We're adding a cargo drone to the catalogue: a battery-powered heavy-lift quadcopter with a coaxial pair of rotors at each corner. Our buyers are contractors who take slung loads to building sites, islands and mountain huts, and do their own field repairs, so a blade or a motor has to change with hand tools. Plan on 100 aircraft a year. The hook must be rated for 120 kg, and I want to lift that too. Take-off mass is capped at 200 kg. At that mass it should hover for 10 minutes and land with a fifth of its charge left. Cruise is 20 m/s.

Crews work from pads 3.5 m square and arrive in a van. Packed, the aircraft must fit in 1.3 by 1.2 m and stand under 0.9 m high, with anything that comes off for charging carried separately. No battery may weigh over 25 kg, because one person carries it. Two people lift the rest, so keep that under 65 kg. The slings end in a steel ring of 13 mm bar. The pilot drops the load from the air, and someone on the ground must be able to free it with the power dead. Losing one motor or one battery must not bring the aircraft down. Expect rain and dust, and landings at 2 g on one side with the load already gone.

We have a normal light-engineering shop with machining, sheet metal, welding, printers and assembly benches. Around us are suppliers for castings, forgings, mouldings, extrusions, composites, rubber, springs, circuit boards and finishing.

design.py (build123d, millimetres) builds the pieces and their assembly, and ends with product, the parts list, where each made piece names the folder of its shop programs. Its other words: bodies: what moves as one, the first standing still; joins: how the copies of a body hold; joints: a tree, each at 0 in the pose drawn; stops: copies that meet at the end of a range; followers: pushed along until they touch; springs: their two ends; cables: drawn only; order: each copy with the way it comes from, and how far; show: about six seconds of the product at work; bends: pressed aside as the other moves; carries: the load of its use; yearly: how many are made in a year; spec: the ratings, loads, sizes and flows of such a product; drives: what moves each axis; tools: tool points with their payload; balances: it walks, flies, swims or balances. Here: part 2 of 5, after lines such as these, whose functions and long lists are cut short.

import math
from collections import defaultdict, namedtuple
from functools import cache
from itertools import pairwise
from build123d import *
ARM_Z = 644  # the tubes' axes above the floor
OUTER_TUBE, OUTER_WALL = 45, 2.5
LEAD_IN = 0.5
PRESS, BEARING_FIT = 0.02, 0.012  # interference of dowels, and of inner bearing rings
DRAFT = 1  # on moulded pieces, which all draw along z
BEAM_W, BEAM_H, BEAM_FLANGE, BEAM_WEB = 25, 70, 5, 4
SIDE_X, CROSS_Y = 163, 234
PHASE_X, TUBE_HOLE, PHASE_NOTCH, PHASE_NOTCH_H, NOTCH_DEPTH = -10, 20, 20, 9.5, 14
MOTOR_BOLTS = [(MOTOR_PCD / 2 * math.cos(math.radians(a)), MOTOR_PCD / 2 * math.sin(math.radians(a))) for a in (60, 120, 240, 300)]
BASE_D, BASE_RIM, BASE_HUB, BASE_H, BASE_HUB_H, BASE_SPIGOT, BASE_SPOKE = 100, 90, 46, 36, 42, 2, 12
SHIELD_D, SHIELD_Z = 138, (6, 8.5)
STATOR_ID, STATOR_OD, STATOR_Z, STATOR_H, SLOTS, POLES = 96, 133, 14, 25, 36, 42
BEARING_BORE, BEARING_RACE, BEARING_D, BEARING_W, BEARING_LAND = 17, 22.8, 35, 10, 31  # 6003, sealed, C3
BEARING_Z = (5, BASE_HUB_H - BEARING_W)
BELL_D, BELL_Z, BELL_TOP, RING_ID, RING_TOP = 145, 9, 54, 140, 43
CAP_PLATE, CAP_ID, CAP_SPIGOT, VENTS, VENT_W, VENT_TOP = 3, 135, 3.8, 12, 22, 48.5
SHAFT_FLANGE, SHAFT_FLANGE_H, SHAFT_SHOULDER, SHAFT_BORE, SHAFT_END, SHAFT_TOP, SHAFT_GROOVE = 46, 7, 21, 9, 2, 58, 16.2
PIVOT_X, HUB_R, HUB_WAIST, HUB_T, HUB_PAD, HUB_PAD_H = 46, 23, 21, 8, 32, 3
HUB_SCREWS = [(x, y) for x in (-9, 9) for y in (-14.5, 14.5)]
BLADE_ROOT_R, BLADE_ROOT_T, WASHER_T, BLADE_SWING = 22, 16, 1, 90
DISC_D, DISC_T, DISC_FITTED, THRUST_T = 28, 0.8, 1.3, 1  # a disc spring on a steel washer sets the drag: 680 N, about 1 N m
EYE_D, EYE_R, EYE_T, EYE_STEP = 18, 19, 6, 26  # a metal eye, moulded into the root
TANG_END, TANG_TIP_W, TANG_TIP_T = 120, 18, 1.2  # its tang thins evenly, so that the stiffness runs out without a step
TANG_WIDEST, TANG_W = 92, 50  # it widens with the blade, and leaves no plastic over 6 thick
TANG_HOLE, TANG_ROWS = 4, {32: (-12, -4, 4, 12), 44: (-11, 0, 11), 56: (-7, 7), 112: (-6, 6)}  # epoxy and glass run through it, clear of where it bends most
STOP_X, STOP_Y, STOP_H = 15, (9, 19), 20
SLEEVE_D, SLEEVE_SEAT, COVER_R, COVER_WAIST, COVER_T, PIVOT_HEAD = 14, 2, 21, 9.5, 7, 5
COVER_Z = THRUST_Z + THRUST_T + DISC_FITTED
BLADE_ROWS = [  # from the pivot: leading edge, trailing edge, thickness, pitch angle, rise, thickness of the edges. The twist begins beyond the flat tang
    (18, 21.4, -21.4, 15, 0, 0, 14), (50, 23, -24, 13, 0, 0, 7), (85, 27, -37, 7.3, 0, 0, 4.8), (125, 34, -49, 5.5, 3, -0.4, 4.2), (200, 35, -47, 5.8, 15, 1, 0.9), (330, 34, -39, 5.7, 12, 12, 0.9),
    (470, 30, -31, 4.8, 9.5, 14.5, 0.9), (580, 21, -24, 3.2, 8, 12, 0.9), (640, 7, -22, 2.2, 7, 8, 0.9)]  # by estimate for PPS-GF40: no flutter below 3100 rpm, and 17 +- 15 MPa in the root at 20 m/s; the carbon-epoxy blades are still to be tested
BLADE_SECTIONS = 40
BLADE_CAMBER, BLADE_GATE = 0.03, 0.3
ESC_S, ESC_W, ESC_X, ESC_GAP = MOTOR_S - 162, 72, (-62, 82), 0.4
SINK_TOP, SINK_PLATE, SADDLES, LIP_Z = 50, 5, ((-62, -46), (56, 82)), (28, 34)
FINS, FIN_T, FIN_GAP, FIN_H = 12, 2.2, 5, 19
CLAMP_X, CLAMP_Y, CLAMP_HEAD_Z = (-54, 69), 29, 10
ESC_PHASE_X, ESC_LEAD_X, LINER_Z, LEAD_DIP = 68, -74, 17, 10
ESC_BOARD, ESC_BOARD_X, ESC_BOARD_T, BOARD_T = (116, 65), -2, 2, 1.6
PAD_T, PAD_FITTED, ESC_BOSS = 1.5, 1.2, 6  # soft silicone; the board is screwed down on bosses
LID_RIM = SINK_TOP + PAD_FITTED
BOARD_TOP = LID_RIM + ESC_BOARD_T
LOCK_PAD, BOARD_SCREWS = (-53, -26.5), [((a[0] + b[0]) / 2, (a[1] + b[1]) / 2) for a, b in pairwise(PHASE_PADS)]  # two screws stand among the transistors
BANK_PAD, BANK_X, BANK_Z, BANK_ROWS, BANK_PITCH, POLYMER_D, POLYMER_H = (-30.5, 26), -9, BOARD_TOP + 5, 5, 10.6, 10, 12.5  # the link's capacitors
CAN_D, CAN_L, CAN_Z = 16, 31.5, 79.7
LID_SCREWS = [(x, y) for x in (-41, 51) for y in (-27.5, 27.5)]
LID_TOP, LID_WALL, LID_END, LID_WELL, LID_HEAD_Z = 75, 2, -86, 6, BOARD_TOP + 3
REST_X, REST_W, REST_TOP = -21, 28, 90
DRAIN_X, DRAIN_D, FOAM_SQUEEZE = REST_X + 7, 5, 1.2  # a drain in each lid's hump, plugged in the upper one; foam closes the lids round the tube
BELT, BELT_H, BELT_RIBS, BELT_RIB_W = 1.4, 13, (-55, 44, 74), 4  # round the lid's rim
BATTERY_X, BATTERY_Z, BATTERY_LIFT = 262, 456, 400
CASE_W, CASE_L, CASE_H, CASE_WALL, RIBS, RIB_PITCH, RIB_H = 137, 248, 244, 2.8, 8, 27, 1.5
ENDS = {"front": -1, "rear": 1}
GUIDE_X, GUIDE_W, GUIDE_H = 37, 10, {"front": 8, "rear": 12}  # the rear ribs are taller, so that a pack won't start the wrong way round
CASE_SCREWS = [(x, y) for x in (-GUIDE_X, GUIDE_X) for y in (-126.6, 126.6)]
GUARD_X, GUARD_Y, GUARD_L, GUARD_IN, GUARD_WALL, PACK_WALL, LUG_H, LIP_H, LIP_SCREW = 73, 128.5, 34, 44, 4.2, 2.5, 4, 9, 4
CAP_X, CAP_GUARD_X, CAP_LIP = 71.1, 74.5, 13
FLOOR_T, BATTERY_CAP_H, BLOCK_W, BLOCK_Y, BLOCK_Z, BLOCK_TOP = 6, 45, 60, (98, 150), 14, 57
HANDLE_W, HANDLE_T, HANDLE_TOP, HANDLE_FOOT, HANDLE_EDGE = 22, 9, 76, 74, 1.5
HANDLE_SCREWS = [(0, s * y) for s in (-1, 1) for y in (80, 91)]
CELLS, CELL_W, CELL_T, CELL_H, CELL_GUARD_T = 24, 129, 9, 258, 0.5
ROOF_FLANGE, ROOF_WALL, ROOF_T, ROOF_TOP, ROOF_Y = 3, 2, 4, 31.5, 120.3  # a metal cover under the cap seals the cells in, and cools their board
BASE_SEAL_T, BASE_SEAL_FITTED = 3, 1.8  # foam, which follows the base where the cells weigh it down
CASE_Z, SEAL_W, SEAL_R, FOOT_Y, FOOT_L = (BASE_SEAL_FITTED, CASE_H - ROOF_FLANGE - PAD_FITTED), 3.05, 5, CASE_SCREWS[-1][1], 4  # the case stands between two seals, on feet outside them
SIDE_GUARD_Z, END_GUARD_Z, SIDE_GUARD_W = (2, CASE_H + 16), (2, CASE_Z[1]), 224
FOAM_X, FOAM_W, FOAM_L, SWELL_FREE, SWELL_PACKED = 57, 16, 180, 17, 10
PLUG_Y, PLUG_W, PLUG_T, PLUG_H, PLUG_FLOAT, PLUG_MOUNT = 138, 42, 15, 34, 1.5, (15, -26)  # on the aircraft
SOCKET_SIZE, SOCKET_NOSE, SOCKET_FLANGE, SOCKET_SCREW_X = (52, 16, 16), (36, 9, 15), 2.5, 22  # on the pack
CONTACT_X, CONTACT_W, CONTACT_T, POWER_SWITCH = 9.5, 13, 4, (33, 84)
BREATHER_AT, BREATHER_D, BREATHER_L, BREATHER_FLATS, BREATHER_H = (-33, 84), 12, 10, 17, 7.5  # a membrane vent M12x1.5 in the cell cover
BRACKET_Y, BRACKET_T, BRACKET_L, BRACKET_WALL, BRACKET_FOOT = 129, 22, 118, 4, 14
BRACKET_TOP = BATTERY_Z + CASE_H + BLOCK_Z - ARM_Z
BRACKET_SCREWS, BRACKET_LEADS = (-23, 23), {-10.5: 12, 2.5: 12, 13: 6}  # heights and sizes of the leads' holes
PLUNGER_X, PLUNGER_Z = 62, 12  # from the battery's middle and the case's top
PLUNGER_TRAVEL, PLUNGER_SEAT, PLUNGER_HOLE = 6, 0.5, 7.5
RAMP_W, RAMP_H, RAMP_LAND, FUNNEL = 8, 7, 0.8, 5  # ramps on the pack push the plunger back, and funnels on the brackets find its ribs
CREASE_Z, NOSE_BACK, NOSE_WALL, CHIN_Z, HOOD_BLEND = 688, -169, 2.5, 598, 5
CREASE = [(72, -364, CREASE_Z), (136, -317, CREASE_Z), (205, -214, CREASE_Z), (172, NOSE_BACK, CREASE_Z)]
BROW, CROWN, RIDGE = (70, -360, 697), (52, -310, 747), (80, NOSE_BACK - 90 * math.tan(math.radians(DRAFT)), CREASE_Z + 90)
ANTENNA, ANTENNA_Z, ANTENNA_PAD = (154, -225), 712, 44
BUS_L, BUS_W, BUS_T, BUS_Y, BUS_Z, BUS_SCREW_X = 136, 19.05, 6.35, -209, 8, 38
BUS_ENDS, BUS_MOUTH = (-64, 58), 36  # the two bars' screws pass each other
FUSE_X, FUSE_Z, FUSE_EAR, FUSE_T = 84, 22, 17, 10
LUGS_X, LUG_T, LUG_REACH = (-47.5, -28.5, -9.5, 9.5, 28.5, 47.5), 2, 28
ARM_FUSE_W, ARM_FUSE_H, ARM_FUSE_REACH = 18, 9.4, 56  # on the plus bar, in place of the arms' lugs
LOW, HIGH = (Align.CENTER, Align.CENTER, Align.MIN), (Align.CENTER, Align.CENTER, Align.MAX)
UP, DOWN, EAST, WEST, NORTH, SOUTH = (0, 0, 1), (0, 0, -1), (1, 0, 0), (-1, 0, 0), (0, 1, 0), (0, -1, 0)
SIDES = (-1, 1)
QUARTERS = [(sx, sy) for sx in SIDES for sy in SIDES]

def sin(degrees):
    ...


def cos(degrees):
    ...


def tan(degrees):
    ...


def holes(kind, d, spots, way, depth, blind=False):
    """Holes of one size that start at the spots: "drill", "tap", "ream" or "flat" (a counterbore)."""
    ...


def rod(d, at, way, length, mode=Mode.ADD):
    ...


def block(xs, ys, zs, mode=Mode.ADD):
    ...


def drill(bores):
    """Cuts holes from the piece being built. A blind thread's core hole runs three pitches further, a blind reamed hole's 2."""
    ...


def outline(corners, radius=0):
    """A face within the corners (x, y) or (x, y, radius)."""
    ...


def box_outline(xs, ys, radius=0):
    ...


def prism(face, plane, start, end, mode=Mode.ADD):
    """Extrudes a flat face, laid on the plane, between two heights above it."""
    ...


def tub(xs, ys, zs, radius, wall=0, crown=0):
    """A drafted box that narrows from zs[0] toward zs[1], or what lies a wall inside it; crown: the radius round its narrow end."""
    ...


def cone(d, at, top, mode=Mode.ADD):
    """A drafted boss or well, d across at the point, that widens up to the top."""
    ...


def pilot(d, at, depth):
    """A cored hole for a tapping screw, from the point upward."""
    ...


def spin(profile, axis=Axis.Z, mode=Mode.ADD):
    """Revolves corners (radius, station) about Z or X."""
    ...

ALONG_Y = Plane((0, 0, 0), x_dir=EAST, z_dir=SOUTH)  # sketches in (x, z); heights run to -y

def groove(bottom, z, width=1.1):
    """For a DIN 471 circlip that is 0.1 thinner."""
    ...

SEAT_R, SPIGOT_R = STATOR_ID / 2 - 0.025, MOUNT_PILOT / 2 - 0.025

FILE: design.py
BASE_TOP = [(BASE_HUB / 2, BASE_HUB_H), (BASE_HUB / 2, BASE_H), (SEAT_R - LEAD_IN, BASE_H), (SEAT_R, BASE_H - LEAD_IN), (SEAT_R, STATOR_Z), (BASE_D / 2, STATOR_Z),
            (BASE_D / 2, SHIELD_Z[1]), (SHIELD_D / 2, SHIELD_Z[1]), (SHIELD_D / 2, SHIELD_Z[0])]
BASE_FOOT = [(SPIGOT_R - LEAD_IN, -BASE_SPIGOT), (SPIGOT_R, LEAD_IN - BASE_SPIGOT), (SPIGOT_R, 0), (BASE_D / 2, 0), (BASE_D / 2, SHIELD_Z[0])]
HOUSING_R = (BEARING_D + 0.02) / 2  # H7: the outer rings slide in and are bonded
BASE_UPPER_SEAT = [(HOUSING_R + LEAD_IN, BASE_HUB_H), (HOUSING_R, BASE_HUB_H - LEAD_IN), (HOUSING_R, BEARING_Z[1]), (BEARING_LAND / 2, BEARING_Z[1])]
BASE_LOWER_SEAT = [(HOUSING_R + LEAD_IN, -BASE_SPIGOT), (HOUSING_R, LEAD_IN - BASE_SPIGOT), (HOUSING_R, BEARING_Z[0] + BEARING_W), (BEARING_LAND / 2, BEARING_Z[0] + BEARING_W)]
BASE_HOLES = holes("tap", 6, [(*at, 0) for at in MOTOR_BOLTS], UP, 13.5, True)


def make_stator_base():
    with BuildPart() as part:
        spin([*BASE_TOP, *BASE_FOOT[::-1], *BASE_LOWER_SEAT, *BASE_UPPER_SEAT[::-1]])
        with BuildSketch(Plane.XY.offset(-BASE_SPIGOT)) as windows:
            Circle(BASE_RIM / 2)
            Circle(BASE_HUB / 2 + 0.5, mode=Mode.SUBTRACT)
            for x, y in MOTOR_BOLTS[:2]:
                Rectangle(BASE_D, BASE_SPOKE, rotation=math.degrees(math.atan2(y, x)), mode=Mode.SUBTRACT)
            fillet(windows.vertices(), 5)
        extrude(amount=BASE_HUB_H, mode=Mode.SUBTRACT)
        block((-BASE_D, -BASE_RIM / 2 + 5), (-PHASE_NOTCH / 2, PHASE_NOTCH / 2), (0, PHASE_NOTCH_H), Mode.SUBTRACT)  # for the phase leads
        drill(BASE_HOLES)
    return part.part


TOOTH_W, YOKE_R, SHOE_R = 4.6, STATOR_ID / 2 + 4, STATOR_OD / 2 - 1.5


def make_stator_core():
    with BuildPart() as part:
        with BuildSketch(Plane.XY.offset(STATOR_Z)):
            Circle(YOKE_R)
            tooth = [(YOKE_R - 1, TOOTH_W / 2), (SHOE_R, TOOTH_W / 2), (SHOE_R, 4.6), (STATOR_OD / 2 - 0.2, 4.6)]
            with PolarLocations(0, SLOTS):
                Polygon(*[(x, -y) for x, y in tooth], *tooth[::-1], align=None)
            Circle(STATOR_ID / 2, mode=Mode.SUBTRACT)
        extrude(amount=STATOR_H)
    return part.part


def make_stator_winding():
    """One coil a tooth, joined by the ring of phase connections beneath."""
    z0, z1, w = STATOR_Z, STATOR_Z + STATOR_H, TOOTH_W / 2
    coil = box_outline((-w - 2, w + 2), (z0 - 3, z1 + 3)) - box_outline((-w, w), (z0, z1))
    with BuildPart() as part:
        with PolarLocations(0, SLOTS):
            add(extrude(Plane.YZ.offset(YOKE_R + 0.5) * coil, amount=SHOE_R - YOKE_R - 1, dir=EAST, mode=Mode.PRIVATE))
        spin([(YOKE_R + 3, z0 - 4.5), (YOKE_R + 8, z0 - 4.5), (YOKE_R + 8, z0 - 2), (YOKE_R + 3, z0 - 2)])
    return part.part


def make_magnet_ring():
    with BuildPart() as part:
        spin([(RING_ID / 2, BELL_Z), (BELL_D / 2, BELL_Z), (BELL_D / 2, RING_TOP), (RING_ID / 2, RING_TOP)])
        with Locations((0, 0, STATOR_Z)):
            with PolarLocations(STATOR_OD / 2 + 0.6, POLES):
                Box(3.5, 8.6, STATOR_H, align=(Align.MIN, Align.CENTER, Align.MIN))
    return part.part


CAP_FLOOR, CAP_FIT = BELL_TOP - CAP_PLATE, RING_ID / 2 - 0.025
CAP_OUTSIDE = [(CAP_FIT - LEAD_IN, RING_TOP - CAP_SPIGOT), (CAP_FIT, RING_TOP - CAP_SPIGOT + LEAD_IN), (CAP_FIT, RING_TOP), (BELL_D / 2, RING_TOP), (BELL_D / 2, BELL_TOP - 1.5), (BELL_D / 2 - 1.5, BELL_TOP)]
CAP_INSIDE = [(CAP_ID / 2, RING_TOP - CAP_SPIGOT), (CAP_ID / 2, CAP_FLOOR), (BEARING_BORE / 2, CAP_FLOOR), (BEARING_BORE / 2, BELL_TOP)]
CAP_HOLES = holes("drill", 5.5, [(*at, CAP_FLOOR) for at in HUB_SCREWS], UP, CAP_PLATE)


def make_rotor_cap():
    with BuildPart() as part:
        spin([*CAP_OUTSIDE, *CAP_INSIDE[::-1]])
        with Locations((0, 0, VENT_TOP)):
            with PolarLocations(CAP_ID / 2, VENTS):
                Box(16, VENT_W, 16, align=HIGH, mode=Mode.SUBTRACT)
        drill(CAP_HOLES)
    return part.part


SHAFT_R, PILOT_R, FLANGE_Z = (BEARING_BORE + BEARING_FIT) / 2, (BEARING_BORE - 0.04) / 2, CAP_FLOOR - SHAFT_FLANGE_H  # the journal is 17 m5
SHAFT_JOURNAL = [(SHAFT_R - LEAD_IN, SHAFT_END), (SHAFT_R, SHAFT_END + LEAD_IN), (SHAFT_R, BASE_HUB_H), (SHAFT_SHOULDER / 2, BASE_HUB_H), (SHAFT_SHOULDER / 2, FLANGE_Z), (SHAFT_FLANGE / 2, FLANGE_Z), (SHAFT_FLANGE / 2, CAP_FLOOR)]
SHAFT_PILOT = [(PILOT_R - LEAD_IN, SHAFT_TOP), (PILOT_R, SHAFT_TOP - LEAD_IN), (PILOT_R, CAP_FLOOR)]
SHAFT_GROOVE_Z = BEARING_Z[0] - 1.2
SHAFT_HOLES = holes("tap", 5, [(*at, CAP_FLOOR) for at in HUB_SCREWS], DOWN, SHAFT_FLANGE_H)


def make_shaft():
    with BuildPart() as part:
        spin([(SHAFT_BORE / 2, SHAFT_END), *SHAFT_JOURNAL, *SHAFT_PILOT[::-1], (SHAFT_BORE / 2, SHAFT_TOP)])
        groove(SHAFT_GROOVE, SHAFT_GROOVE_Z)
        drill(SHAFT_HOLES)
    return part.part


SPACER_L, SPACER_ID = BEARING_Z[1] - BEARING_Z[0] - BEARING_W, BEARING_BORE + 0.2


def make_bearing_spacer():
    """Between the inner rings, so that they are pressed home on each other and not through their balls."""
    return ring(SHAFT_SHOULDER, SPACER_ID, 0, SPACER_L)


# ================================================================ propellers
PIVOTS = [(s * PIVOT_X, 0) for s in SIDES]
HUB_HOLES_TOP = [*holes("drill", 5.5, [(*at, HUB_T) for at in HUB_SCREWS], DOWN, HUB_T), *holes("drill", 8.2, [(*at, HUB_T + HUB_PAD_H) for at in PIVOTS], DOWN, HUB_T + HUB_PAD_H)]


def dog_bone(end, waist, half, blend):
    with BuildSketch(mode=Mode.PRIVATE) as plan:
        with Locations(*PIVOTS):
            Circle(end)
        Rectangle(2 * PIVOT_X, 2 * waist)
        fillet([v for v in plan.vertices() if abs(abs(v.Y) - waist) < 0.01 and abs(v.X) < half], blend)
    return plan.sketch


def make_blade_hub():
    top = HUB_T + HUB_PAD_H
    with BuildPart() as part:
        prism(dog_bone(HUB_R, HUB_WAIST, PIVOT_X, 12), Plane.XY, 0, HUB_T)
        for x, y in PIVOTS:
            rod(HUB_PAD, (x, y, 0), UP, top)
            rod(SLEEVE_D, (x, y, top), DOWN, SLEEVE_SEAT, Mode.SUBTRACT)
            rod(15, (x, y, 0), UP, PIVOT_HEAD, Mode.SUBTRACT)
        for sx, sy in QUARTERS:  # blocks that stop the folded blades
            prism(box_outline(sorted((sx * STOP_X, sx * (PIVOT_X - BLADE_ROOT_R))), sorted(sy * y for y in STOP_Y), 3), Plane.XY, 0, STOP_H)
        rod(BEARING_BORE, (0, 0, 0), UP, HUB_T, Mode.SUBTRACT)
        drill(HUB_HOLES_TOP)
    return part.part


COVER_HOLES = holes("tap", 8, [(*at, SLEEVE_SEAT) for at in PIVOTS], UP, COVER_T - SLEEVE_SEAT)


def make_clamp_cover():
    with BuildPart() as part:
        prism(dog_bone(COVER_R, COVER_WAIST, PIVOT_X, 12), Plane.XY, 0, COVER_T)
        chamfer(part.edges().group_by(Axis.Z)[-1], 1.5)
        prism(box_outline((-23, 23), (-5, 5), 4), Plane.XY, COVER_T - 2, COVER_T, Mode.SUBTRACT)
        drill(holes("flat", SLEEVE_D, [(*at, 0) for at in PIVOTS], UP, SLEEVE_SEAT) + COVER_HOLES)
    return part.part


SLEEVE_L, SLEEVE_R, SLEEVE_BORE = COVER_Z - BELL_TOP - HUB_T - HUB_PAD_H + 2 * SLEEVE_SEAT, SLEEVE_D / 2 - 0.025, 8.2  # the screw clamps the cover solidly on the sleeve
SLEEVE_PROFILE = [(SLEEVE_R - 0.3, 0), (SLEEVE_R, 0.3), (SLEEVE_R, SLEEVE_L - 0.3), (SLEEVE_R - 0.3, SLEEVE_L)]


def make_pivot_sleeve():
    with BuildPart() as part:
        spin([(SLEEVE_BORE / 2, 0), *SLEEVE_PROFILE, (SLEEVE_BORE / 2, SLEEVE_L)])
    return part.part


def make_pivot_spring():
    """As it sits: its rim bears on the cover."""
    bore, rim = SLEEVE_D / 2 + 0.1, DISC_D / 2
    with BuildPart() as part:
        spin([(bore, 0), (rim, DISC_FITTED - DISC_T), (rim, DISC_FITTED), (bore, DISC_T)])
    return part.part


def blade_height(row, y):
    """The mean line's height at y."""
    x, lead, trail, thick, pitch, rise, edge = row
    u = (lead - y) / (lead - trail)
    return rise + y * tan(pitch) + 4 * BLADE_CAMBER * (lead - trail) * min(pitch / 7, 1) * u * (1 - u)


def blade_section(row):
    x, lead, trail, thick, pitch, rise, edge = row
    stations = (0, 0.03, 0.12, 0.3, 0.55, 0.8, 1)
    fullness = (0, 0.6, 0.92, 1, 0.86, 0.4, 0)
    ys, skins = [lead + (trail - lead) * u for u in stations], []
    for side in SIDES:
        points = [Vector(x, y, blade_height(row, y) + side * (edge + (thick - edge) * f) / 2) for y, f in zip(ys, fullness)]
        skins.append(Edge.make_spline(points, parameters=[u**0.7 for u in stations]))
    return Wire([skins[0], Edge.make_line(skins[0] @ 1, skins[1] @ 1), skins[1].reversed(), Edge.make_line(skins[1] @ 0, skins[0] @ 0)])


def blade_rows():
    """Rows at even steps, on curves that pass through the given ones without overshooting."""
    rates = [[(v - u) / (b[0] - a[0]) for u, v in zip(a, b)] for a, b in pairwise(BLADE_ROWS)]
    slopes = [[1, 0, 0, 0, 0, 0, 0], *([2 * p * q / (p + q) if p * q > 0 else 0 for p, q in zip(a, b)] for a, b in pairwise(rates)), rates[-1]]
    for i in range(BLADE_SECTIONS):
        x = BLADE_ROWS[0][0] + (BLADE_ROWS[-1][0] - BLADE_ROWS[0][0]) * i / (BLADE_SECTIONS - 1)
        k = sum(row[0] < x for row in BLADE_ROWS[1:-1])
        h = BLADE_ROWS[k + 1][0] - BLADE_ROWS[k][0]
        t = (x - BLADE_ROWS[k][0]) / h
        yield [(1 + 2 * t) * (1 - t) ** 2 * a + t * (1 - t) ** 2 * h * p + t * t * (3 - 2 * t) * b + t * t * (t - 1) * h * q for a, b, p, q in zip(*BLADE_ROWS[k:k + 2], *slopes[k:k + 2])]


EYE_H, EYE_BORE = BLADE_ROOT_T / 2, SLEEVE_D + 0.03
EYE_HOLES = [*holes("ream", EYE_BORE, [(0, 0, EYE_H)], DOWN, BLADE_ROOT_T), *holes("drill", TANG_HOLE, [(x, y, EYE_T / 2) for x, lanes in TANG_ROWS.items() for y in lanes], DOWN, EYE_T)]


def make_blade_eye():
    """Takes the blade's pull of 7.4 kN at full speed to the sleeve. The pips that centre its tang in the mould are left off"""
    plan, side = [(0, EYE_R), (EYE_STEP, EYE_R), (TANG_WIDEST, TANG_W / 2, 15), (TANG_END, TANG_TIP_W / 2, 7)], [(-EYE_R, EYE_T / 2), (EYE_STEP, EYE_T / 2), (TANG_END, TANG_TIP_T / 2)]
    with BuildPart() as part:
        rod(2 * EYE_R, (0, 0, -EYE_T / 2), UP, EYE_T)
        prism(outline([(x, -y, *radius) for x, y, *radius in plan] + plan[::-1]), Plane.XY, -EYE_T / 2, EYE_T / 2)
        prism(outline([(x, -z) for x, z in side] + side[::-1]), ALONG_Y, -TANG_W, TANG_W, Mode.INTERSECT)
        rod(EYE_D, (0, 0, -EYE_H), UP, BLADE_ROOT_T)
        drill(EYE_HOLES)
    return part.part


@cache
def blade_body():
    r = BLADE_ROOT_R
    with BuildSketch(mode=Mode.PRIVATE) as root:
        Circle(r)
        Rectangle(r, 2 * r, align=(Align.MIN, Align.CENTER))
        split(bisect_by=Plane.YZ.offset(BLADE_GATE - r))
    with BuildPart() as part:
        extrude(root.sketch, amount=EYE_H, both=True, taper=DRAFT)
        add(Solid.make_loft([blade_section(row) for row in blade_rows()]))
    return part.part


@cache
def make_lower_blade():
    """Turns anticlockwise, seen from above. It is of the other hand than the upper blade, so that the torques cancel"""
    with BuildPart() as part:
        add(blade_body())
        rod(EYE_D, (0, 0, -EYE_H), UP, BLADE_ROOT_T, Mode.SUBTRACT)
        add(make_blade_eye(), mode=Mode.SUBTRACT)
    return part.part


def make_upper_blade():
    return mirror(make_lower_blade(), Plane.XZ)


# ================================================================ speed controllers
FIN_START = (SADDLES[0][1] + SADDLES[1][0] - FINS * FIN_T - (FINS - 1) * FIN_GAP) / 2
FIN_X = [FIN_START + k * (FIN_T + FIN_GAP) for k in range(FINS)]
SINK_HOLES = [
    *holes("flat", 8, [(x, CLAMP_Y, SINK_TOP) for x in CLAMP_X], DOWN, SINK_TOP - CLAMP_HEAD_Z), *holes("drill", 4.5, [(x, CLAMP_Y, ESC_GAP) for x in CLAMP_X], UP, CLAMP_HEAD_Z),
    *holes("tap", 4, [(x, -CLAMP_Y, ESC_GAP) for x in CLAMP_X], UP, 11.5, True), *holes("tap", 3, [(*at, LID_RIM) for at in LID_SCREWS], DOWN, SINK_PLATE + PAD_FITTED),
    *holes("tap", 3, [(*at, LID_RIM) for at in BOARD_SCREWS], DOWN, 7, True),
    *holes("drill", TUBE_HOLE, [(ESC_PHASE_X, 0, SINK_TOP)], DOWN, SINK_TOP - 19)]


def make_heat_sink():
    """Two of these clamp the tube between their saddles, fins toward it."""
    w, under = ESC_W / 2, SINK_TOP - SINK_PLATE
    with BuildPart() as part:
        block(ESC_X, (-w, w), (under, SINK_TOP))
        for xs in SADDLES:
            block(xs, (-w, w), (ESC_GAP, under))
        for x in FIN_X:
            block((x, x + FIN_T), (-w, w), (under - FIN_H, under))
        block((ESC_X[1], ESC_X[1] + 8), (-w, w), LIP_Z)  # the lip toward the motor
        for at in LID_SCREWS + BOARD_SCREWS:
            rod(ESC_BOSS, (*at, SINK_TOP), UP, PAD_FITTED)
        rod(OUTER_TUBE, (ESC_X[0], 0, 0), EAST, ESC_X[1] - ESC_X[0], Mode.SUBTRACT)
        drill(SINK_HOLES)
    return part.part


def perforated(xs, ys, thickness, spots):
    with BuildPart() as part:
        prism(box_outline(xs, ys, 2), Plane.XY, 0, thickness)
        for x, y, d in spots:
            rod(d, (x, y, 0), UP, thickness, Mode.SUBTRACT)
    return part.part


PAD_HOLES = [*[(*at, ESC_BOSS + 0.4) for at in LID_SCREWS + BOARD_SCREWS], (ESC_PHASE_X, 0, TUBE_HOLE - 1.6)]


def make_thermal_pad():
    """Covers the whole sink: the board is pressed into its middle, and the lid's rim seals on its edge."""
    return perforated(ESC_X, (-ESC_W / 2, ESC_W / 2), PAD_T, PAD_HOLES)


def make_controller_board():
    l, w = ESC_BOARD[0] / 2, ESC_BOARD[1] / 2
    return perforated((ESC_BOARD_X - l, ESC_BOARD_X + l), (-w, w), ESC_BOARD_T, [(*at, 3.2) for at in LID_SCREWS + BOARD_SCREWS])


LID_FOAM_T = ESC_X[0] - LID_END - LID_WALL + FOAM_SQUEEZE


def make_lid_foam():
    """Sticks on the saddles, beside the leads. The lids squeeze it, so that it shuts the slit between them and their gaps to sink and tube."""
    with BuildPart() as part:
        prism(box_outline((TUBE_HOLE / 2, ESC_W / 2 - LID_WALL + FOAM_SQUEEZE), (-SINK_TOP, SINK_TOP), 2), Plane.XY, 0, LID_FOAM_T)
        rod(OUTER_TUBE, (0, 0, 0), UP, LID_FOAM_T, Mode.SUBTRACT)
    return part.part


def make_drain_plug():
    r = DRAIN_D / 2
    with BuildPart() as part:
        spin([(0, 0.8), (r + 1, 0.8), (r + 1.5, 0), (r + 0.1, 0), (r + 0.1, -LID_WALL), (r + 0.4, -LID_WALL), (r - 0.5, -LID_WALL - 1.2), (0, -LID_WALL - 1.2)])
    return part.part


def make_capacitor_bank():
    """Polymer cans for the ripple on a carrier over the board, and two large ones under the lid's hump. Its copper legs are soldered to two pads."""
    (x, y), half, top = BANK_PAD, BANK_ROWS * BANK_PITCH / 2, BANK_Z + 1.2
    with BuildPart() as part:
        block((BANK_X - half, BANK_X + half), (-half, half), (BANK_Z, top))
        with Locations((BANK_X, 0, top)):
            with GridLocations(BANK_PITCH, BANK_PITCH, BANK_ROWS, BANK_ROWS):
                Cylinder(POLYMER_D / 2, POLYMER_H, align=LOW)
        block((REST_X - 4, REST_X + 4), (-1, 1), (top, CAN_Z + 4))
        for s in SIDES:
            rod(CAN_D, (REST_X, s, CAN_Z), (0, s, 0), CAN_L)
            block((x - 3, x + 3), (s * y - 0.5, s * y + 0.5), (BOARD_TOP, top))
    return part.part


LID_STEP = [(LID_END - 40, ESC_GAP), (ESC_X[0] - 1.3, ESC_GAP), (ESC_X[0] - 0.3, LID_RIM), (ESC_X[1] + 40, LID_RIM), (ESC_X[1] + 40, -40), (LID_END - 40, -40)]  # what lies under its rim

def lid_body(wall):
    """The hump across it houses the capacitors; a ribbed belt stiffens the rim."""
    top, w = LID_TOP - wall, ESC_W / 2 - wall
    inner, outer = LID_END + wall, ESC_X[1] - wall

    def lean(z):
        return (z - SINK_TOP) * tan(DRAFT)

    side = [(inner + lean(0), 0), (outer - lean(0), 0), (outer - lean(top - 11), top - 11), (outer - 11, top), (inner + lean(top), top, 7 - wall)]
    end = [(w - lean(0), 0), (w - lean(top - 6), top - 6), (w - 6, top)]  # straight down to the rim
    with BuildPart() as part:
        prism(outline(side), ALONG_Y, -ESC_W, ESC_W)
        prism(outline(end + [(-y, z) for y, z in end[::-1]]), Plane.YZ, LID_END - 2, ESC_X[1] + 2, Mode.INTERSECT)
        hump = ESC_W / 2 + 2.4 - wall
        add(tub((REST_X - REST_W / 2, REST_X + REST_W / 2), (-hump, hump), (SINK_TOP, REST_TOP), 3.5, wall, 2))
        if not wall:
            add(tub((ESC_X[0] + 2, ESC_X[1] + BELT), (-ESC_W / 2 - BELT, ESC_W / 2 + BELT), (SINK_TOP, SINK_TOP + BELT_H), 2.5, crown=1))
            for x in BELT_RIBS:
                add(tub((x - BELT_RIB_W / 2, x + BELT_RIB_W / 2), (-ESC_W / 2 - 2.4, ESC_W / 2 + 2.4), (SINK_TOP, SINK_TOP + BELT_H + 4), 1.5))
        for at in LID_SCREWS:
            cone(LID_WELL + 1.2 * wall, (*at, LID_HEAD_Z - 1.5 * wall), LID_TOP + 1, Mode.SUBTRACT)
    return part.part


def make_controller_lid():
    """Covers the board and, at the inner end, the leads that come out of the tube."""
    with BuildPart() as part:
        add(lid_body(0))
        add(lid_body(LID_WALL), mode=Mode.SUBTRACT)
        prism(outline(LID_STEP), ALONG_Y, -ESC_W, ESC_W, Mode.SUBTRACT)
        rod(OUTER_TUBE + 0.6, (LID_END - 2, 0, 0), EAST, 10, Mode.SUBTRACT)
        drill(holes("drill", 3.4, [(*at, LID_HEAD_Z) for at in LID_SCREWS], DOWN, 5) + holes("drill", DRAIN_D, [(DRAIN_X, 0, REST_TOP)], DOWN, LID_WALL))
    return part.part


# ================================================================ batteries
SKIRT_X, SKIRT_Y, CASE_PLAY = CASE_W / 2 + 4, GUARD_Y - GUARD_L + 2, 0.3


def skirt_holes(kind, d, x, z, depth):
    """Two a side, through the lip of cap or base into the case's ribs."""
    return [b for s in SIDES for b in holes(kind, d, [(s * x, y * 1.5 * RIB_PITCH, z) for y in SIDES], (-s, 0, 0), depth)]


CASE_HOLES = [*[b for z, way in zip(CASE_Z, (UP, DOWN)) for b in holes("tap", 4, [(*at, z) for at in CASE_SCREWS], way, 13, True)],
              *[b for z in (LIP_H - LIP_SCREW, CASE_H - CAP_LIP + LIP_SCREW) for b in skirt_holes("tap", 3, CASE_W / 2 + RIB_H, z, RIB_H + CASE_WALL)]]
SKIRT_HOLES, BATTERY_BASE_HOLES = (skirt_holes("drill", 3.4, SKIRT_X, z, 2.5) for z in (LIP_SCREW - CAP_LIP, LIP_H - LIP_SCREW))


def case_section():
    w, l = CASE_W / 2, CASE_L / 2
    with BuildSketch(mode=Mode.PRIVATE) as section:
        RectangleRounded(CASE_W, CASE_L, 4)
        with GridLocations(CASE_W, RIB_PITCH, 2, RIBS):
            RectangleRounded(2 * RIB_H, 6, 0.8)
        for end, sy in ENDS.items():
            with Locations([(sx * GUIDE_X, sy * l) for sx in SIDES]):
                RectangleRounded(GUIDE_W, 2 * GUIDE_H[end], 1)
        add(box_outline((CASE_WALL - w, w - CASE_WALL), (CASE_WALL - l, l - CASE_WALL), 1.2), mode=Mode.SUBTRACT)
    return section.sketch


def make_battery_case():
    with BuildPart() as part:
        prism(case_section(), Plane.XY, *CASE_Z)
        drill(CASE_HOLES)
    return part.part


def case_seal(thickness):
    w, l = CASE_W / 2 - CASE_WALL, CASE_L / 2 - CASE_WALL
    with BuildPart() as part:
        with BuildSketch():
            RectangleRounded(2 * (w + SEAL_W), 2 * (l + SEAL_W), SEAL_R)
            RectangleRounded(2 * w, 2 * l, SEAL_R - SEAL_W, mode=Mode.SUBTRACT)
        extrude(amount=thickness)
    return part.part


def make_pack_seal():
    """On top of the case. Its silicone conducts heat, from the cover into the case."""
    return case_seal(PAD_T)


def make_base_seal():
    """Sticks on the base, under the case's walls."""
    return case_seal(BASE_SEAL_T)


def guards(zs, wall=0, crown=4, reach=GUARD_X):
    return [tub((sx * GUARD_IN, sx * reach), (sy * (GUARD_Y - GUARD_L), sy * GUARD_Y), zs, 5.5, wall, crown) for sx, sy in QUARTERS]


def lug_spans(inner):
    """Lugs carry on the case's guide ribs, and take its screws."""
    return [(sorted(sx * (GUIDE_X + s * GUIDE_W / 2) for s in SIDES), sorted((sy * inner, sy * (CASE_L / 2 + GUIDE_H[end])))) for sx in SIDES for end, sy in ENDS.items()]


RAMP_FOOT = CASE_L / 2 + CASE_PLAY


def under_guards():
    """What the ramps under the base's guards leave free."""
    under, top = 1 - FLOOR_T, 1 - FLOOR_T + RAMP_H + 1
    corners = [(RAMP_FOOT, under), (GUARD_Y + 30, under), (GUARD_Y + 30, top), (RAMP_FOOT + (RAMP_H + 1) * tan(30), top)]
    return [extrude(Plane.YZ.offset(sx * (GUARD_IN - 1)) * outline([(sy * y, z) for y, z in corners]), GUARD_X - GUARD_IN + 2, (sx, 0, 0), mode=Mode.PRIVATE) for sx, sy in QUARTERS]


def base_moulding():
    w, l, under, columns, rows = CASE_W / 2 + CASE_PLAY, CASE_L / 2, 1 - FLOOR_T, 4, 6
    dx, dy = (2 * SKIRT_X - PACK_WALL - 1) / columns, (CASE_L - PACK_WALL) / rows
    with BuildPart() as part:
        add(tub((-SKIRT_X, SKIRT_X), (-l, l), (under, LIP_H), 5))
        add(guards((under, 20), crown=2))
        add(under_guards(), mode=Mode.SUBTRACT)
        for xs, ys in lug_spans(l - 2.5):  # tapered, to lead into the brackets' grooves
            extrude(box_outline(xs, ys, 1.5), amount=-under, dir=DOWN, taper=12)
        ramp = outline([(-GUARD_Y, 20 - RAMP_H), (-RAMP_FOOT - RAMP_LAND - 0.3, 20), (-RAMP_FOOT - RAMP_LAND - 0.3, 21), (-GUARD_Y, 21)])
        for s in SIDES:
            prism(ramp, Plane.YZ, s * PLUNGER_X - RAMP_W / 2, s * PLUNGER_X + RAMP_W / 2, Mode.SUBTRACT)
        for half_x, half_y, radius in ((w, l + CASE_PLAY, 1.5), (w + RIB_H, 100, 1)):  # room for the case, and for its ribs
            extrude(box_outline((-half_x, half_x), (-half_y, half_y), radius), amount=21, dir=UP, taper=-DRAFT, mode=Mode.SUBTRACT)
        with Locations((0, 0, under)):
            with GridLocations(dx, dy, columns, rows):
                add(extrude(box_outline(((PACK_WALL - dx) / 2, (dx - PACK_WALL) / 2), ((PACK_WALL - dy) / 2, (dy - PACK_WALL) / 2), 2), amount=-under - PACK_WALL, dir=UP, taper=3, mode=Mode.PRIVATE), mode=Mode.SUBTRACT)
        add([tub((x - GUIDE_W / 2, x + GUIDE_W / 2), (y, y + math.copysign(FOOT_L, y)), (0, CASE_Z[0]), 1.5) for x, y in CASE_SCREWS])
        drill(holes("drill", 4.5, [(*at, CASE_Z[0]) for at in CASE_SCREWS], DOWN, CASE_Z[0] + FLOOR_T))
    return part.part


def make_battery_base():
    with BuildPart() as part:
        add(base_moulding())
        drill(BATTERY_BASE_HOLES)
    return part.part


BMS_Z, BMS_SCREWS = ROOF_TOP - ROOF_T, [(s * 43.5, y) for s in SIDES for y in (-58, 0, 58)]
SOCKET_SCREWS, SOCKET_BACK = [(s * SOCKET_SCREW_X, -PLUG_Y) for s in SIDES], BLOCK_Z + SOCKET_SIZE[2]
PACK_LEAD_D, PACK_LEAD_Z, PACK_SIGNAL_D, PACK_SIGNAL_Z, GROMMET_WALL = 10, 20, 3, SOCKET_BACK + 5, 1
LEAD_GROMMETS, SIGNAL_GROMMETS = [(s * CONTACT_X, -ROOF_Y, PACK_LEAD_Z) for s in SIDES], [(*at, ROOF_TOP) for at in ((0, -95), POWER_SWITCH)]
ROOF_HOLES = [*holes("drill", 4.5, [(*at, 0) for at in CASE_SCREWS], DOWN, ROOF_FLANGE + PAD_FITTED), *holes("tap", 3, [(*at, ROOF_TOP) for at in BMS_SCREWS], DOWN, ROOF_T),
              *holes("drill", PACK_SIGNAL_D + 2 * GROMMET_WALL, SIGNAL_GROMMETS, DOWN, ROOF_T), *holes("drill", PACK_LEAD_D + 2 * GROMMET_WALL, LEAD_GROMMETS, NORTH, ROOF_WALL),
              *holes("tap", BREATHER_D, [(*BREATHER_AT, ROOF_TOP)], DOWN, ROOF_T)]
BATTERY_CAP_HOLES = [*SKIRT_HOLES, *holes("drill", PLUNGER_HOLE, [(s * PLUNGER_X, -GUARD_Y, PLUNGER_Z) for s in SIDES], NORTH, 6),
                     *holes("drill", 11, [(s * CONTACT_X, 4 - CASE_L / 2, PACK_LEAD_Z) for s in SIDES], SOUTH, 6), *holes("drill", 5, [(0, 4 - CASE_L / 2, PACK_SIGNAL_Z)], SOUTH, 6)]


def make_cell_cover():
    """An upturned tray on the case, with the management board under its roof. What gets into the cap runs off it. z = 0 is the cap's rim."""
    w, l = CASE_W / 2 - CASE_WALL, ROOF_Y - ROOF_WALL
    with BuildPart() as part:
        with BuildSketch(Plane.XY.offset(-ROOF_FLANGE)) as flange:
            RectangleRounded(CASE_W, CASE_L, 4)
            for xs, ys in lug_spans(CASE_L / 2 - 2):
                add(box_outline(xs, ys, 1))
            fillet([v for v in flange.vertices() if abs(abs(v.Y) - CASE_L / 2) < 0.01 and abs(v.X) < GUIDE_X + GUIDE_W], 3.3)
        extrude(amount=ROOF_FLANGE)
        prism(box_outline((-w - ROOF_WALL, w + ROOF_WALL), (-ROOF_Y, ROOF_Y), 5 + ROOF_WALL), Plane.XY, 0, ROOF_TOP)
        prism(box_outline((-w, w), (-l, l), 5), Plane.XY, -ROOF_FLANGE, BMS_Z, Mode.SUBTRACT)
        for xs, ys in lug_spans(FOOT_Y):
            prism(box_outline(xs, ys, 1), Plane.XY, -ROOF_FLANGE - PAD_FITTED, -ROOF_FLANGE)
        drill(ROOF_HOLES)
    return part.part


def make_grommet(lead, wall):
    """Its flange lies inside the cover."""
    r = lead / 2 + GROMMET_WALL + 0.25
    with BuildPart() as part:
        spin([(lead / 2, 0), (r, 0), (r, wall), (r + 1, wall), (r + 1, wall + 1.5), (lead / 2, wall + 1.5)])
    return part.part


def make_breather():
    """Lets air in and out of the case as heat and height change, and keeps water out. z = 0 is the face that its O-ring seals on."""
    seat, bore, window = 1, 6, 2  # the membrane across the bore isn't drawn
    with BuildPart() as part:
        rod(BREATHER_D, (0, 0, 0), DOWN, BREATHER_L)
        rod(BREATHER_FLATS - 1, (0, 0, 0), UP, BREATHER_H)
        hexagon(BREATHER_FLATS, seat, BREATHER_H / 2)
        rod(bore, (0, 0, BREATHER_H - window), DOWN, BREATHER_H + BREATHER_L, Mode.SUBTRACT)
        for way in (EAST, NORTH):
            rod(window, Vector(0, 0, BREATHER_H - window) - Vector(way) * BREATHER_FLATS, way, 2 * BREATHER_FLATS, Mode.SUBTRACT)
    return part.part


def end_block(side, wall):
    inner, outer, top = BLOCK_Y[0] + wall, BLOCK_Y[1] - wall, BLOCK_TOP - wall
    slope = [(inner - 2, BLOCK_Z), (outer + 2, BLOCK_Z), (outer + 2, BATTERY_CAP_H - 8 - wall / 2), (CASE_L / 2 + 6 - wall / 2, top, 5), (inner - 2, top)]
    with BuildPart() as part:
        add(tub((-BLOCK_W / 2, BLOCK_W / 2), [side * y for y in BLOCK_Y], (BLOCK_Z, BLOCK_TOP + 5), 4, wall))
        prism(outline([(side * y, *rest) for y, *rest in slope]), Plane.YZ, -BLOCK_W, BLOCK_W, Mode.INTERSECT)
    return part.part


def cap_body(share):
    """The outside for share 0, the hollow for share 1. The end walls run on up through the end blocks."""
    w, l, wall = CAP_X, CASE_L / 2, share * PACK_WALL
    with BuildPart() as part:
        add(tub((-w, w), (-l, l), (0, BATTERY_CAP_H), 5, wall, 3))
        add(tub((-42, 42), (-70, 70), (BATTERY_CAP_H, BATTERY_CAP_H - 5), 14, -wall), mode=Mode.SUBTRACT)  # room for the fingers
        if not share:
            add(tub((-SKIRT_X, SKIRT_X), (-SKIRT_Y, SKIRT_Y), (0, 12), 3))
        add(guards((0, BATTERY_CAP_H + 4), share * GUARD_WALL, reach=CAP_GUARD_X))
        for s in SIDES:
            add(end_block(s, wall))
            flare = BLOCK_TOP * tan(DRAFT)
            rib = [(l - PACK_WALL, 0), (l, 0), (l + flare, BLOCK_TOP), (l - PACK_WALL - flare, BLOCK_TOP)]
            prism(outline([(s * y, z) for y, z in rib]) & box_outline((-200, 200), (0, BLOCK_TOP if share else BLOCK_Z)), Plane.YZ, -BLOCK_W / 2, BLOCK_W / 2, Mode.SUBTRACT if share else Mode.ADD)
    return part.part


def cap_moulding():
    with BuildPart() as part:
        add(cap_body(0))
        add(cap_body(1), mode=Mode.SUBTRACT)
        add([tub(xs, ys, (0, LUG_H), 1) for xs, ys in lug_spans(CASE_L / 2 - 1.5)])
        for s in SIDES:  # ramps that lead the plunger up to its holes
            with BuildSketch():
                add(box_outline((s * PLUNGER_X - RAMP_W / 2, s * PLUNGER_X + RAMP_W / 2), (-GUARD_Y, -RAMP_FOOT)))
            with BuildSketch(Plane.XY.offset(-RAMP_H)):
                add(box_outline((s * PLUNGER_X - RAMP_W / 2 + 0.5, s * PLUNGER_X + RAMP_W / 2 - 0.5), (-RAMP_FOOT - RAMP_LAND - 0.15, -RAMP_FOOT - 0.15)))
            loft(ruled=True)
        for s in SIDES:  # lips over the case's ribs
            add(tub((s * (CASE_W / 2 + RIB_H + CASE_PLAY), s * SKIRT_X), (3 - SKIRT_Y, SKIRT_Y - 3), (0, -CAP_LIP), 0.8))
        for at in SOCKET_SCREWS:
            cone(6, (*at, SOCKET_BACK), BATTERY_CAP_H + 4)
            pilot(2.3, (*at, SOCKET_BACK), BATTERY_CAP_H + 2.5 - SOCKET_BACK)
        for at in CASE_SCREWS:
            cone(7.4, (*at, LUG_H), BATTERY_CAP_H, Mode.SUBTRACT)
        drill(holes("drill", 4.5, [(*at, 0) for at in CASE_SCREWS], UP, LUG_H) + holes("drill", 5.5, [(*at, BATTERY_CAP_H) for at in HANDLE_SCREWS], DOWN, PACK_WALL))
        rod(12.3, (*POWER_SWITCH, BATTERY_CAP_H), DOWN, PACK_WALL, Mode.SUBTRACT)
    return part.part


def make_battery_cap():
    """Its end blocks hang the battery on the brackets; the front one holds the socket. z = 0 is its rim."""
    with BuildPart() as part:
        add(cap_moulding())
        drill(BATTERY_CAP_HOLES)
    return part.part


HANDLE_HOLES = holes("tap", 5, [(*at, BATTERY_CAP_H) for at in HANDLE_SCREWS], UP, 8, True)


def make_handle():
    """An arch on two feet, screwed on from inside the cap."""
    radius, end = 240, BLOCK_Y[0] - 0.3
    with BuildPart() as part:
        with BuildSketch(Plane.YZ) as side:
            with Locations((0, HANDLE_TOP - radius)):
                Circle(radius)
                opening = Circle(radius - HANDLE_T, mode=Mode.PRIVATE) & box_outline((-HANDLE_FOOT, HANDLE_FOOT), (0, HANDLE_TOP))
            add(box_outline((-end, end), (BATTERY_CAP_H, HANDLE_TOP + 1)), mode=Mode.INTERSECT)
            add(opening, mode=Mode.SUBTRACT)
            fillet([v for v in side.vertices() if v.Y > BATTERY_CAP_H + 1], 4)
        extrude(amount=HANDLE_W / 2, both=True)
        chamfer([edge for face in part.faces().filter_by(Axis.X) for edge in face.edges()], HANDLE_EDGE)
        drill(HANDLE_HOLES)
    return part.part


def make_cell_stack():
    with BuildPart() as part:
        Box(CELL_W - 4, CELLS * CELL_T, CELL_H - 4, align=LOW)
        with GridLocations(0, CELL_T, 1, CELLS):
            Box(CELL_W, CELL_T - 1, CELL_H, align=LOW)
    return part.part


def make_cell_wrap():
    with BuildPart() as part:
        with BuildSketch():
            RectangleRounded(CELL_W + 1, CELLS * CELL_T + 1, 1)
            Rectangle(CELL_W, CELLS * CELL_T, mode=Mode.SUBTRACT)
        extrude(amount=CELL_H)
    return part.part


def cell_guard(span, width):
    """Insulates the cells from a wall of the case and its screws."""
    with BuildPart() as part:
        prism(box_outline(span, (-width / 2, width / 2), 2), Plane.XY, 0, CELL_GUARD_T)
    return part.part


def make_side_guard():
    return cell_guard(SIDE_GUARD_Z, SIDE_GUARD_W)


def make_end_guard():
    return cell_guard(END_GUARD_Z, CELL_W)


def make_cell_pad():
    """As it lies, squeezed between the cells and their cover."""
    with BuildPart() as part:
        Box(FOAM_W, FOAM_L, CASE_H + BMS_Z - CELL_H, align=HIGH)
    return part.part


SWELL_Y = (CELLS * CELL_T + 1) / 2


def make_swell_pad():
    """As it lies, squeezed between the stack's end and the case. The two let the cells grow by 7 %.
    It comes vacuum-packed, thinner than its gap, goes in on the stack without force, and swells when its film is pierced."""
    with BuildPart() as part:
        block((1 - CELL_W / 2, CELL_W / 2 - 1), (SWELL_Y, CASE_L / 2 - CASE_WALL - CELL_GUARD_T), END_GUARD_Z)
    return part.part


def make_battery_manager():
    """An aluminium-core board, screwed on heat paste under the cover's roof, parts downward. It loses 13 W in hover, and 53 W on one pack."""
    with BuildPart() as part:
        Box(96, 130, BOARD_T, align=HIGH)
        with GridLocations(60, 14, 2, 8):
            Box(16, 10, 6, align=HIGH)
        Box(22, 40, 9, align=HIGH)
        drill(holes("drill", 3.2, [(*at, 0) for at in BMS_SCREWS], DOWN, BOARD_T))
    return part.part


def make_battery_socket():
    """The live half: its contacts lie deep in two slots of an insulating nose. z = 0 is the end block's rim."""
    (w, t, h), (nose_w, nose_t, nose_h) = SOCKET_SIZE, SOCKET_NOSE
    with BuildPart() as part:
        block((-w / 2, w / 2), (-t / 2, t / 2), (0.5, h))
        block((-nose_w / 2, nose_w / 2), (-nose_t / 2, nose_t / 2), (-nose_h, 0.5))
        chamfer(part.edges().group_by(Axis.Z)[0], 1)
        with GridLocations(2 * CONTACT_X, 0, 2, 1):
            Box(CONTACT_W + 0.4, CONTACT_T + 0.4, nose_h, align=HIGH, mode=Mode.SUBTRACT)
        spots = [(x, 0, 0) for x, y in SOCKET_SCREWS]
        drill(holes("drill", 3.2, spots, UP, h) + holes("flat", 6.2, spots, UP, h - SOCKET_FLANGE))
    return part.part


PLUG_WALL, PLUG_PAD = BRACKET_Y + BRACKET_T - BRACKET_WALL - PLUG_Y, 3  # the bracket's wall, from the plug's middle; the rubber between them
PLUG_SPOTS, PLUG_BACK = [(s * PLUG_MOUNT[0], PLUG_WALL, PLUG_MOUNT[1]) for s in SIDES], PLUG_WALL - 1 - PLUG_PAD
PLUG_FOOT_HOLES = holes("tap", 4, PLUG_SPOTS, SOUTH, 8)


def make_battery_plug():
    """Its blades stand sunk in a collar that no finger enters, and that finds the socket's nose before they touch."""
    w, t, floor = SOCKET_NOSE[0] / 2 + 0.1, SOCKET_NOSE[1] / 2 + 0.1, -SOCKET_NOSE[2] - 1
    with BuildPart() as part:
        block((-PLUG_W / 2, PLUG_W / 2), (-PLUG_T / 2, PLUG_T / 2), (-1, floor - 2))
        block((-PLUG_W / 2, PLUG_W / 2), (-PLUG_T / 2, PLUG_BACK), (-1, -PLUG_H))
        block((-w, w), (-t, t), (0, floor), Mode.SUBTRACT)
        chamfer(part.faces().sort_by(Axis.Z)[-1].inner_wires()[0].edges(), 1)
        for s in SIDES:
            block((s * CONTACT_X - CONTACT_W / 2, s * CONTACT_X + CONTACT_W / 2), (-CONTACT_T / 2, CONTACT_T / 2), (floor, -5))
        drill(holes("flat", 10, PLUG_SPOTS, SOUTH, 11))
    return part.part


def plug_mount(start, end, d, length):
    """A strip between two distances from the bracket's wall, with two studs."""
    x, z = PLUG_MOUNT
    with BuildPart(mode=Mode.PRIVATE) as part:
        block((-x - 6, x + 6), (PLUG_WALL - start, PLUG_WALL - end), (z - 6, z + 6))
        for at in PLUG_SPOTS:
            rod(d, Vector(at) + Vector(0, -start, 0), SOUTH, length - start)
    return part.part


def make_plug_rubber():
    """Lets the plug follow the pack, so that the guides carry it and not the contacts."""
    with BuildPart() as part:
        add(plug_mount(1, 1 + PLUG_PAD, 10, 11))
        drill(holes("flat", 7, PLUG_SPOTS, SOUTH, 9))
    return part.part


def make_plug_foot():
    with BuildPart() as part:
        add(plug_mount(0, 1, 7, 9))
        drill(PLUG_FOOT_HOLES)
    return part.part


BRACKET_X = SIDE_X + BEAM_W / 2
BAY = BATTERY_X - BRACKET_X  # the battery's middle, from the bracket's foot
PLUNGER_AT = (BAY - PLUNGER_X, BATTERY_Z + CASE_H + PLUNGER_Z - ARM_Z)
GROOVE_X = (BAY - GUIDE_X - GUIDE_W / 2 - 0.4, BAY - GUIDE_X + GUIDE_W / 2 + 0.4)
GROOVE_DEPTH = {end: CASE_L / 2 + height + 0.5 - BRACKET_Y for end, height in GUIDE_H.items()}
BRACKET_FEET = holes("tap", 6, [(0, BRACKET_T / 2, z) for z in BRACKET_SCREWS], EAST, BRACKET_FOOT)
BRACKET_HOLES = {"rear": BRACKET_FEET, "front": [
    *BRACKET_FEET, *[b for z, d in BRACKET_LEADS.items() for b in holes("drill", d, [(0, BRACKET_T / 2, z)], EAST, BRACKET_FOOT)],
    *holes("tap", 12, [(PLUNGER_AT[0], BRACKET_T - PLUNGER_SEAT, PLUNGER_AT[1])], SOUTH, BRACKET_T - PLUNGER_SEAT),
    *holes("drill", 4.5, [(BAY + x, BRACKET_T, BRACKET_TOP + z) for x, y, z in PLUG_SPOTS], SOUTH, BRACKET_WALL)]}


def funnels(end):
    """Spans in plan from which the bracket's top is bevelled: the inner rib's groove, the face, and the outer rib's way past the end."""
    return [(GROOVE_X, (-10, GROOVE_DEPTH[end])), ((GROOVE_X[0], BRACKET_L + 10), (-10, 0)), ((BRACKET_L, BRACKET_L + 20), (-10, GROOVE_DEPTH[end]))]


def bracket(end):
    """Stands out from a side beam along x; the battery slides down its face y = 0. The front one has the plunger's ear and the plug's notch."""
    low, top, (px, pz), notch, front = 1 - BEAM_H / 2, BRACKET_TOP, PLUNGER_AT, PLUG_W / 2 + PLUG_FLOAT, end == "front"
    ear = [(px + 10.5, top, 6.5), (px + 6, pz + 12, 5), (px - 13, pz + 12, 6), (0, top - 6, 6)] if front else [(0, top, 12)]
    side = [(0, low), (BRACKET_L - 20, low, 8), (BRACKET_L, low + 20, 8), (BRACKET_L, top), *ear]
    gap = [(BAY + notch, top - 17, 0), (BAY + notch, top + 20), (BAY - notch, top + 20), (BAY - notch, top - 18, 0)] if front else []
    pocket = [(BRACKET_FOOT, low + 6), (BRACKET_L - 23, low + 6), (BRACKET_L - 6, low + 23), (BRACKET_L - 6, top - (22 if front else 18)), *gap, (BRACKET_FOOT, top - 18)]
    with BuildPart() as part:
        prism(outline(side), ALONG_Y, -BRACKET_T, 0)
        prism(outline(pocket, 6.5), ALONG_Y, BRACKET_WALL - BRACKET_T, 0, Mode.SUBTRACT)
        block(GROOVE_X, (0, GROOVE_DEPTH[end]), (low, pz + 20), Mode.SUBTRACT)
        for xs, ys in funnels(end):
            extrude(Plane.XY.offset(top - FUNNEL) * box_outline(xs, ys, 1), amount=FUNNEL + 0.3, dir=UP, taper=-45, mode=Mode.SUBTRACT)
        if front:
            rod(17, (px, BRACKET_T, pz), SOUTH, PLUNGER_SEAT, Mode.SUBTRACT)
        drill(BRACKET_HOLES[end])
    return part.part


def make_bracket():
    return bracket("front")


def make_mirrored_bracket():
    return mirror(bracket("front"), Plane.XZ)


def make_rear_bracket():
    return bracket("rear")


def make_mirrored_rear_bracket():
    return mirror(bracket("rear"), Plane.XZ)


# ================================================================ bus bars
BUS_HOLES = [*holes("tap", 5, [(x, 0, BUS_T) for x in LUGS_X], DOWN, BUS_T), *holes("drill", 4, [(x, 0, BUS_T) for x in BUS_ENDS], DOWN, BUS_T)]
BUS_BACK, BUS_FRONT = -CROSS_Y + BEAM_W / 2 - BUS_Y, BUS_W / 2 + 1
BUS_COVER_X, BUS_COVER_Z, BUS_SLIT = 19, 26, 11


def make_bus_bar():
    with BuildPart() as part:
        Box(BUS_L, BUS_W, BUS_T, align=LOW)
        drill(BUS_HOLES)
    return part.part


def make_bus_holder():
    with BuildPart() as part:
        block((-BUS_L / 2, BUS_L / 2), (BUS_BACK, BUS_FRONT), (-BUS_Z, BUS_Z))
        block((-BUS_L / 2, BUS_L / 2), (BUS_BACK, -BUS_W / 2 - 0.3), (2.3 - BUS_COVER_Z, BUS_COVER_Z - 2.3))
        for z in SIDES:
            drill(holes("flat", 8, [(x, 0, z * BUS_Z) for x in LUGS_X], (0, 0, -z), 4))
        drill(holes("drill", 2.7, [(s * x, 0, BUS_Z) for s in SIDES for x in BUS_ENDS], DOWN, 2 * BUS_Z) + holes("drill", 2.3, [(s * BUS_COVER_X, BUS_FRONT, 0) for s in SIDES], SOUTH, 10))
        drill(holes("drill", 4.5, [(s * BUS_SCREW_X, BUS_BACK, 0) for s in SIDES], NORTH, 4) + holes("flat", 8.5, [(s * BUS_SCREW_X, BUS_BACK + 4, 0) for s in SIDES], NORTH, 30))
    return part.part


def make_bus_cover():
    """A sleeve over bars and lugs. The leads leave by two slits that no finger enters."""
    l, end, guard = BUS_L / 2 + 2.3, BUS_MOUTH, BUS_COVER_Z - 2 - BUS_SLIT
    with BuildPart() as part:
        prism(box_outline((-l, l), (-BUS_COVER_Z, BUS_COVER_Z), 3), ALONG_Y, -end, -BUS_BACK - 1)
        prism(box_outline((2 - l, l - 2), (2 - BUS_COVER_Z, BUS_COVER_Z - 2)), ALONG_Y, -end, -BUS_BACK, Mode.SUBTRACT)
        block((1 - l, l - 1), (BUS_FRONT, BUS_FRONT + 2.5), (-BUS_Z, BUS_Z))
        block((1 - l, l - 1), (end - 2, end), (-guard, guard))
        for d, y in ((3.3, BUS_FRONT), (7, end - 2)):
            drill(holes("drill", d, [(s * BUS_COVER_X, y, 0) for s in SIDES], NORTH, 3))
    return part.part


def make_fuse_holder():
    with BuildPart() as part:
        block((-11, 11), (0, FUSE_T), (-6, 6))
        prism(box_outline((0, FUSE_EAR + 5), (-5, 5), 4), ALONG_Y, -4, 0)
        drill(holes("drill", 4.3, [(FUSE_EAR, 0, 0)], NORTH, 4))
    return part.part


def make_lug():
    with BuildPart() as part:
        prism(outline([(-6, -6, 5), (6, -6, 5), (6, 14), (-6, 14)]), Plane.XY, 0, LUG_T)
        prism(box_outline((-8, 8), (0, 9), 4), ALONG_Y, -LUG_REACH, -12)
        block((-5, 5), (11, 13), (0, LUG_T + 1))
        drill(holes("drill", 5.3, [(0, 0, 0)], UP, LUG_T))
    return part.part


def make_arm_fuse():
    """Bolts to the bar like a lug. Each of an arm's two plus leads is clamped to a fuse link of its own."""
    with BuildPart() as part:
        prism(outline([(-6, -6, 5), (6, -6, 5), (6, 14), (-6, 14)]), Plane.XY, 0, LUG_T)
        prism(box_outline((-ARM_FUSE_W / 2, ARM_FUSE_W / 2), (0, ARM_FUSE_H), 1.5), ALONG_Y, -ARM_FUSE_REACH, -12)
        drill(holes("drill", 5.3, [(0, 0, 0)], UP, LUG_T))
    return part.part


# ================================================================ nose
def facet(corners, inside):
    """The plane through three corners, facing away from a point inside."""
    a, b, c = map(Vector, corners)
    out = (b - a).cross(c - a).normalized()
    return Plane(a, x_dir=b - a, z_dir=out if out.dot(a - Vector(inside)) > 0 else -out)


def faceted(facets, inside, zs, wall):
    """A block between two heights, cut back to each facet and its mirror image, or to a wall inside them."""
    with BuildPart() as part:
        block((-250, 250), (-400, -100), zs)
        for corners in facets:
            for side in SIDES if all(c[0] >= 0 for c in corners) else (1,):
                split(bisect_by=facet([(side * x, y, z) for x, y, z in corners], inside).offset(-wall), keep=Keep.BOTTOM)
    return part.part


def across(a, b):
    """A facet square to the centre plane, through two corners."""
    return a, (-a[0], *a[1:]), b


HOOD_BACK = across(CREASE[3], RIDGE)
HOOD_FRONT = [across(CREASE[0], BROW), across(BROW, CROWN)]
HUMP_SIDE = ((60, -305, 748), RIDGE, (96, NOSE_BACK, 717))
HUMP = [*HOOD_FRONT, HOOD_BACK, across(CROWN, RIDGE), HUMP_SIDE, (CROWN, (58, -335, 722), (74, -312, 721))]
SHOULDERS = [*HOOD_FRONT, HOOD_BACK, (CREASE[0], CREASE[1], (66, -327, 721)), (CREASE[1], CREASE[2], (126, -292, 712)), (CREASE[2], CREASE[3], (198, -214, 704)), ((0, -300, 730), (0, -200, 730), (200, -200, 703))]
SCOOP = [(68, -292, 726), (77, -182, 767)]  # ends of the edge along which it sinks into the hump's side


def scoop(wall):
    (x0, y0, z0), (x1, y1, z1) = SCOOP
    with BuildPart() as part:
        block((0, 150), (y0 - 20, NOSE_BACK), (z0 - wall, 800))
        for corners in ((*SCOOP, (x1 + 2 * (z1 - z0) * tan(DRAFT), y1, z0)), (SCOOP[1], (150, y1, z1), (x1, y1 - 2 * (z1 - z0) * tan(DRAFT), z0))):
            split(bisect_by=facet(corners, (120, -250, 750)).offset(wall), keep=Keep.BOTTOM)
    return part.part


def hood_body(wall):
    dent = scoop(wall)
    with BuildPart() as part:
        add(faceted(HUMP, (0, -250, 700), (CREASE_Z, 800), wall))
        fillet(part.faces().sort_by(Axis.Z)[-1].edges(), HOOD_BLEND - wall)
        add([dent, dent.mirror(Plane.YZ)], mode=Mode.SUBTRACT)
        add(faceted(SHOULDERS, (0, -250, 695), (CREASE_Z, 800), wall))
        with Locations([(s * ANTENNA[0], ANTENNA[1], CREASE_Z) for s in SIDES]):
            Cone(ANTENNA_PAD / 2 + 1 - wall, ANTENNA_PAD / 2 - wall, ANTENNA_Z - CREASE_Z - wall, align=LOW)
    return part.part


def on_back(x, z):
    """A point of the hood's back, which leans by the draft."""
    return Vector(x, NOSE_BACK - (z - CREASE_Z) * tan(DRAFT), z)


INTO_HOOD = Vector(0, -cos(DRAFT), -sin(DRAFT))
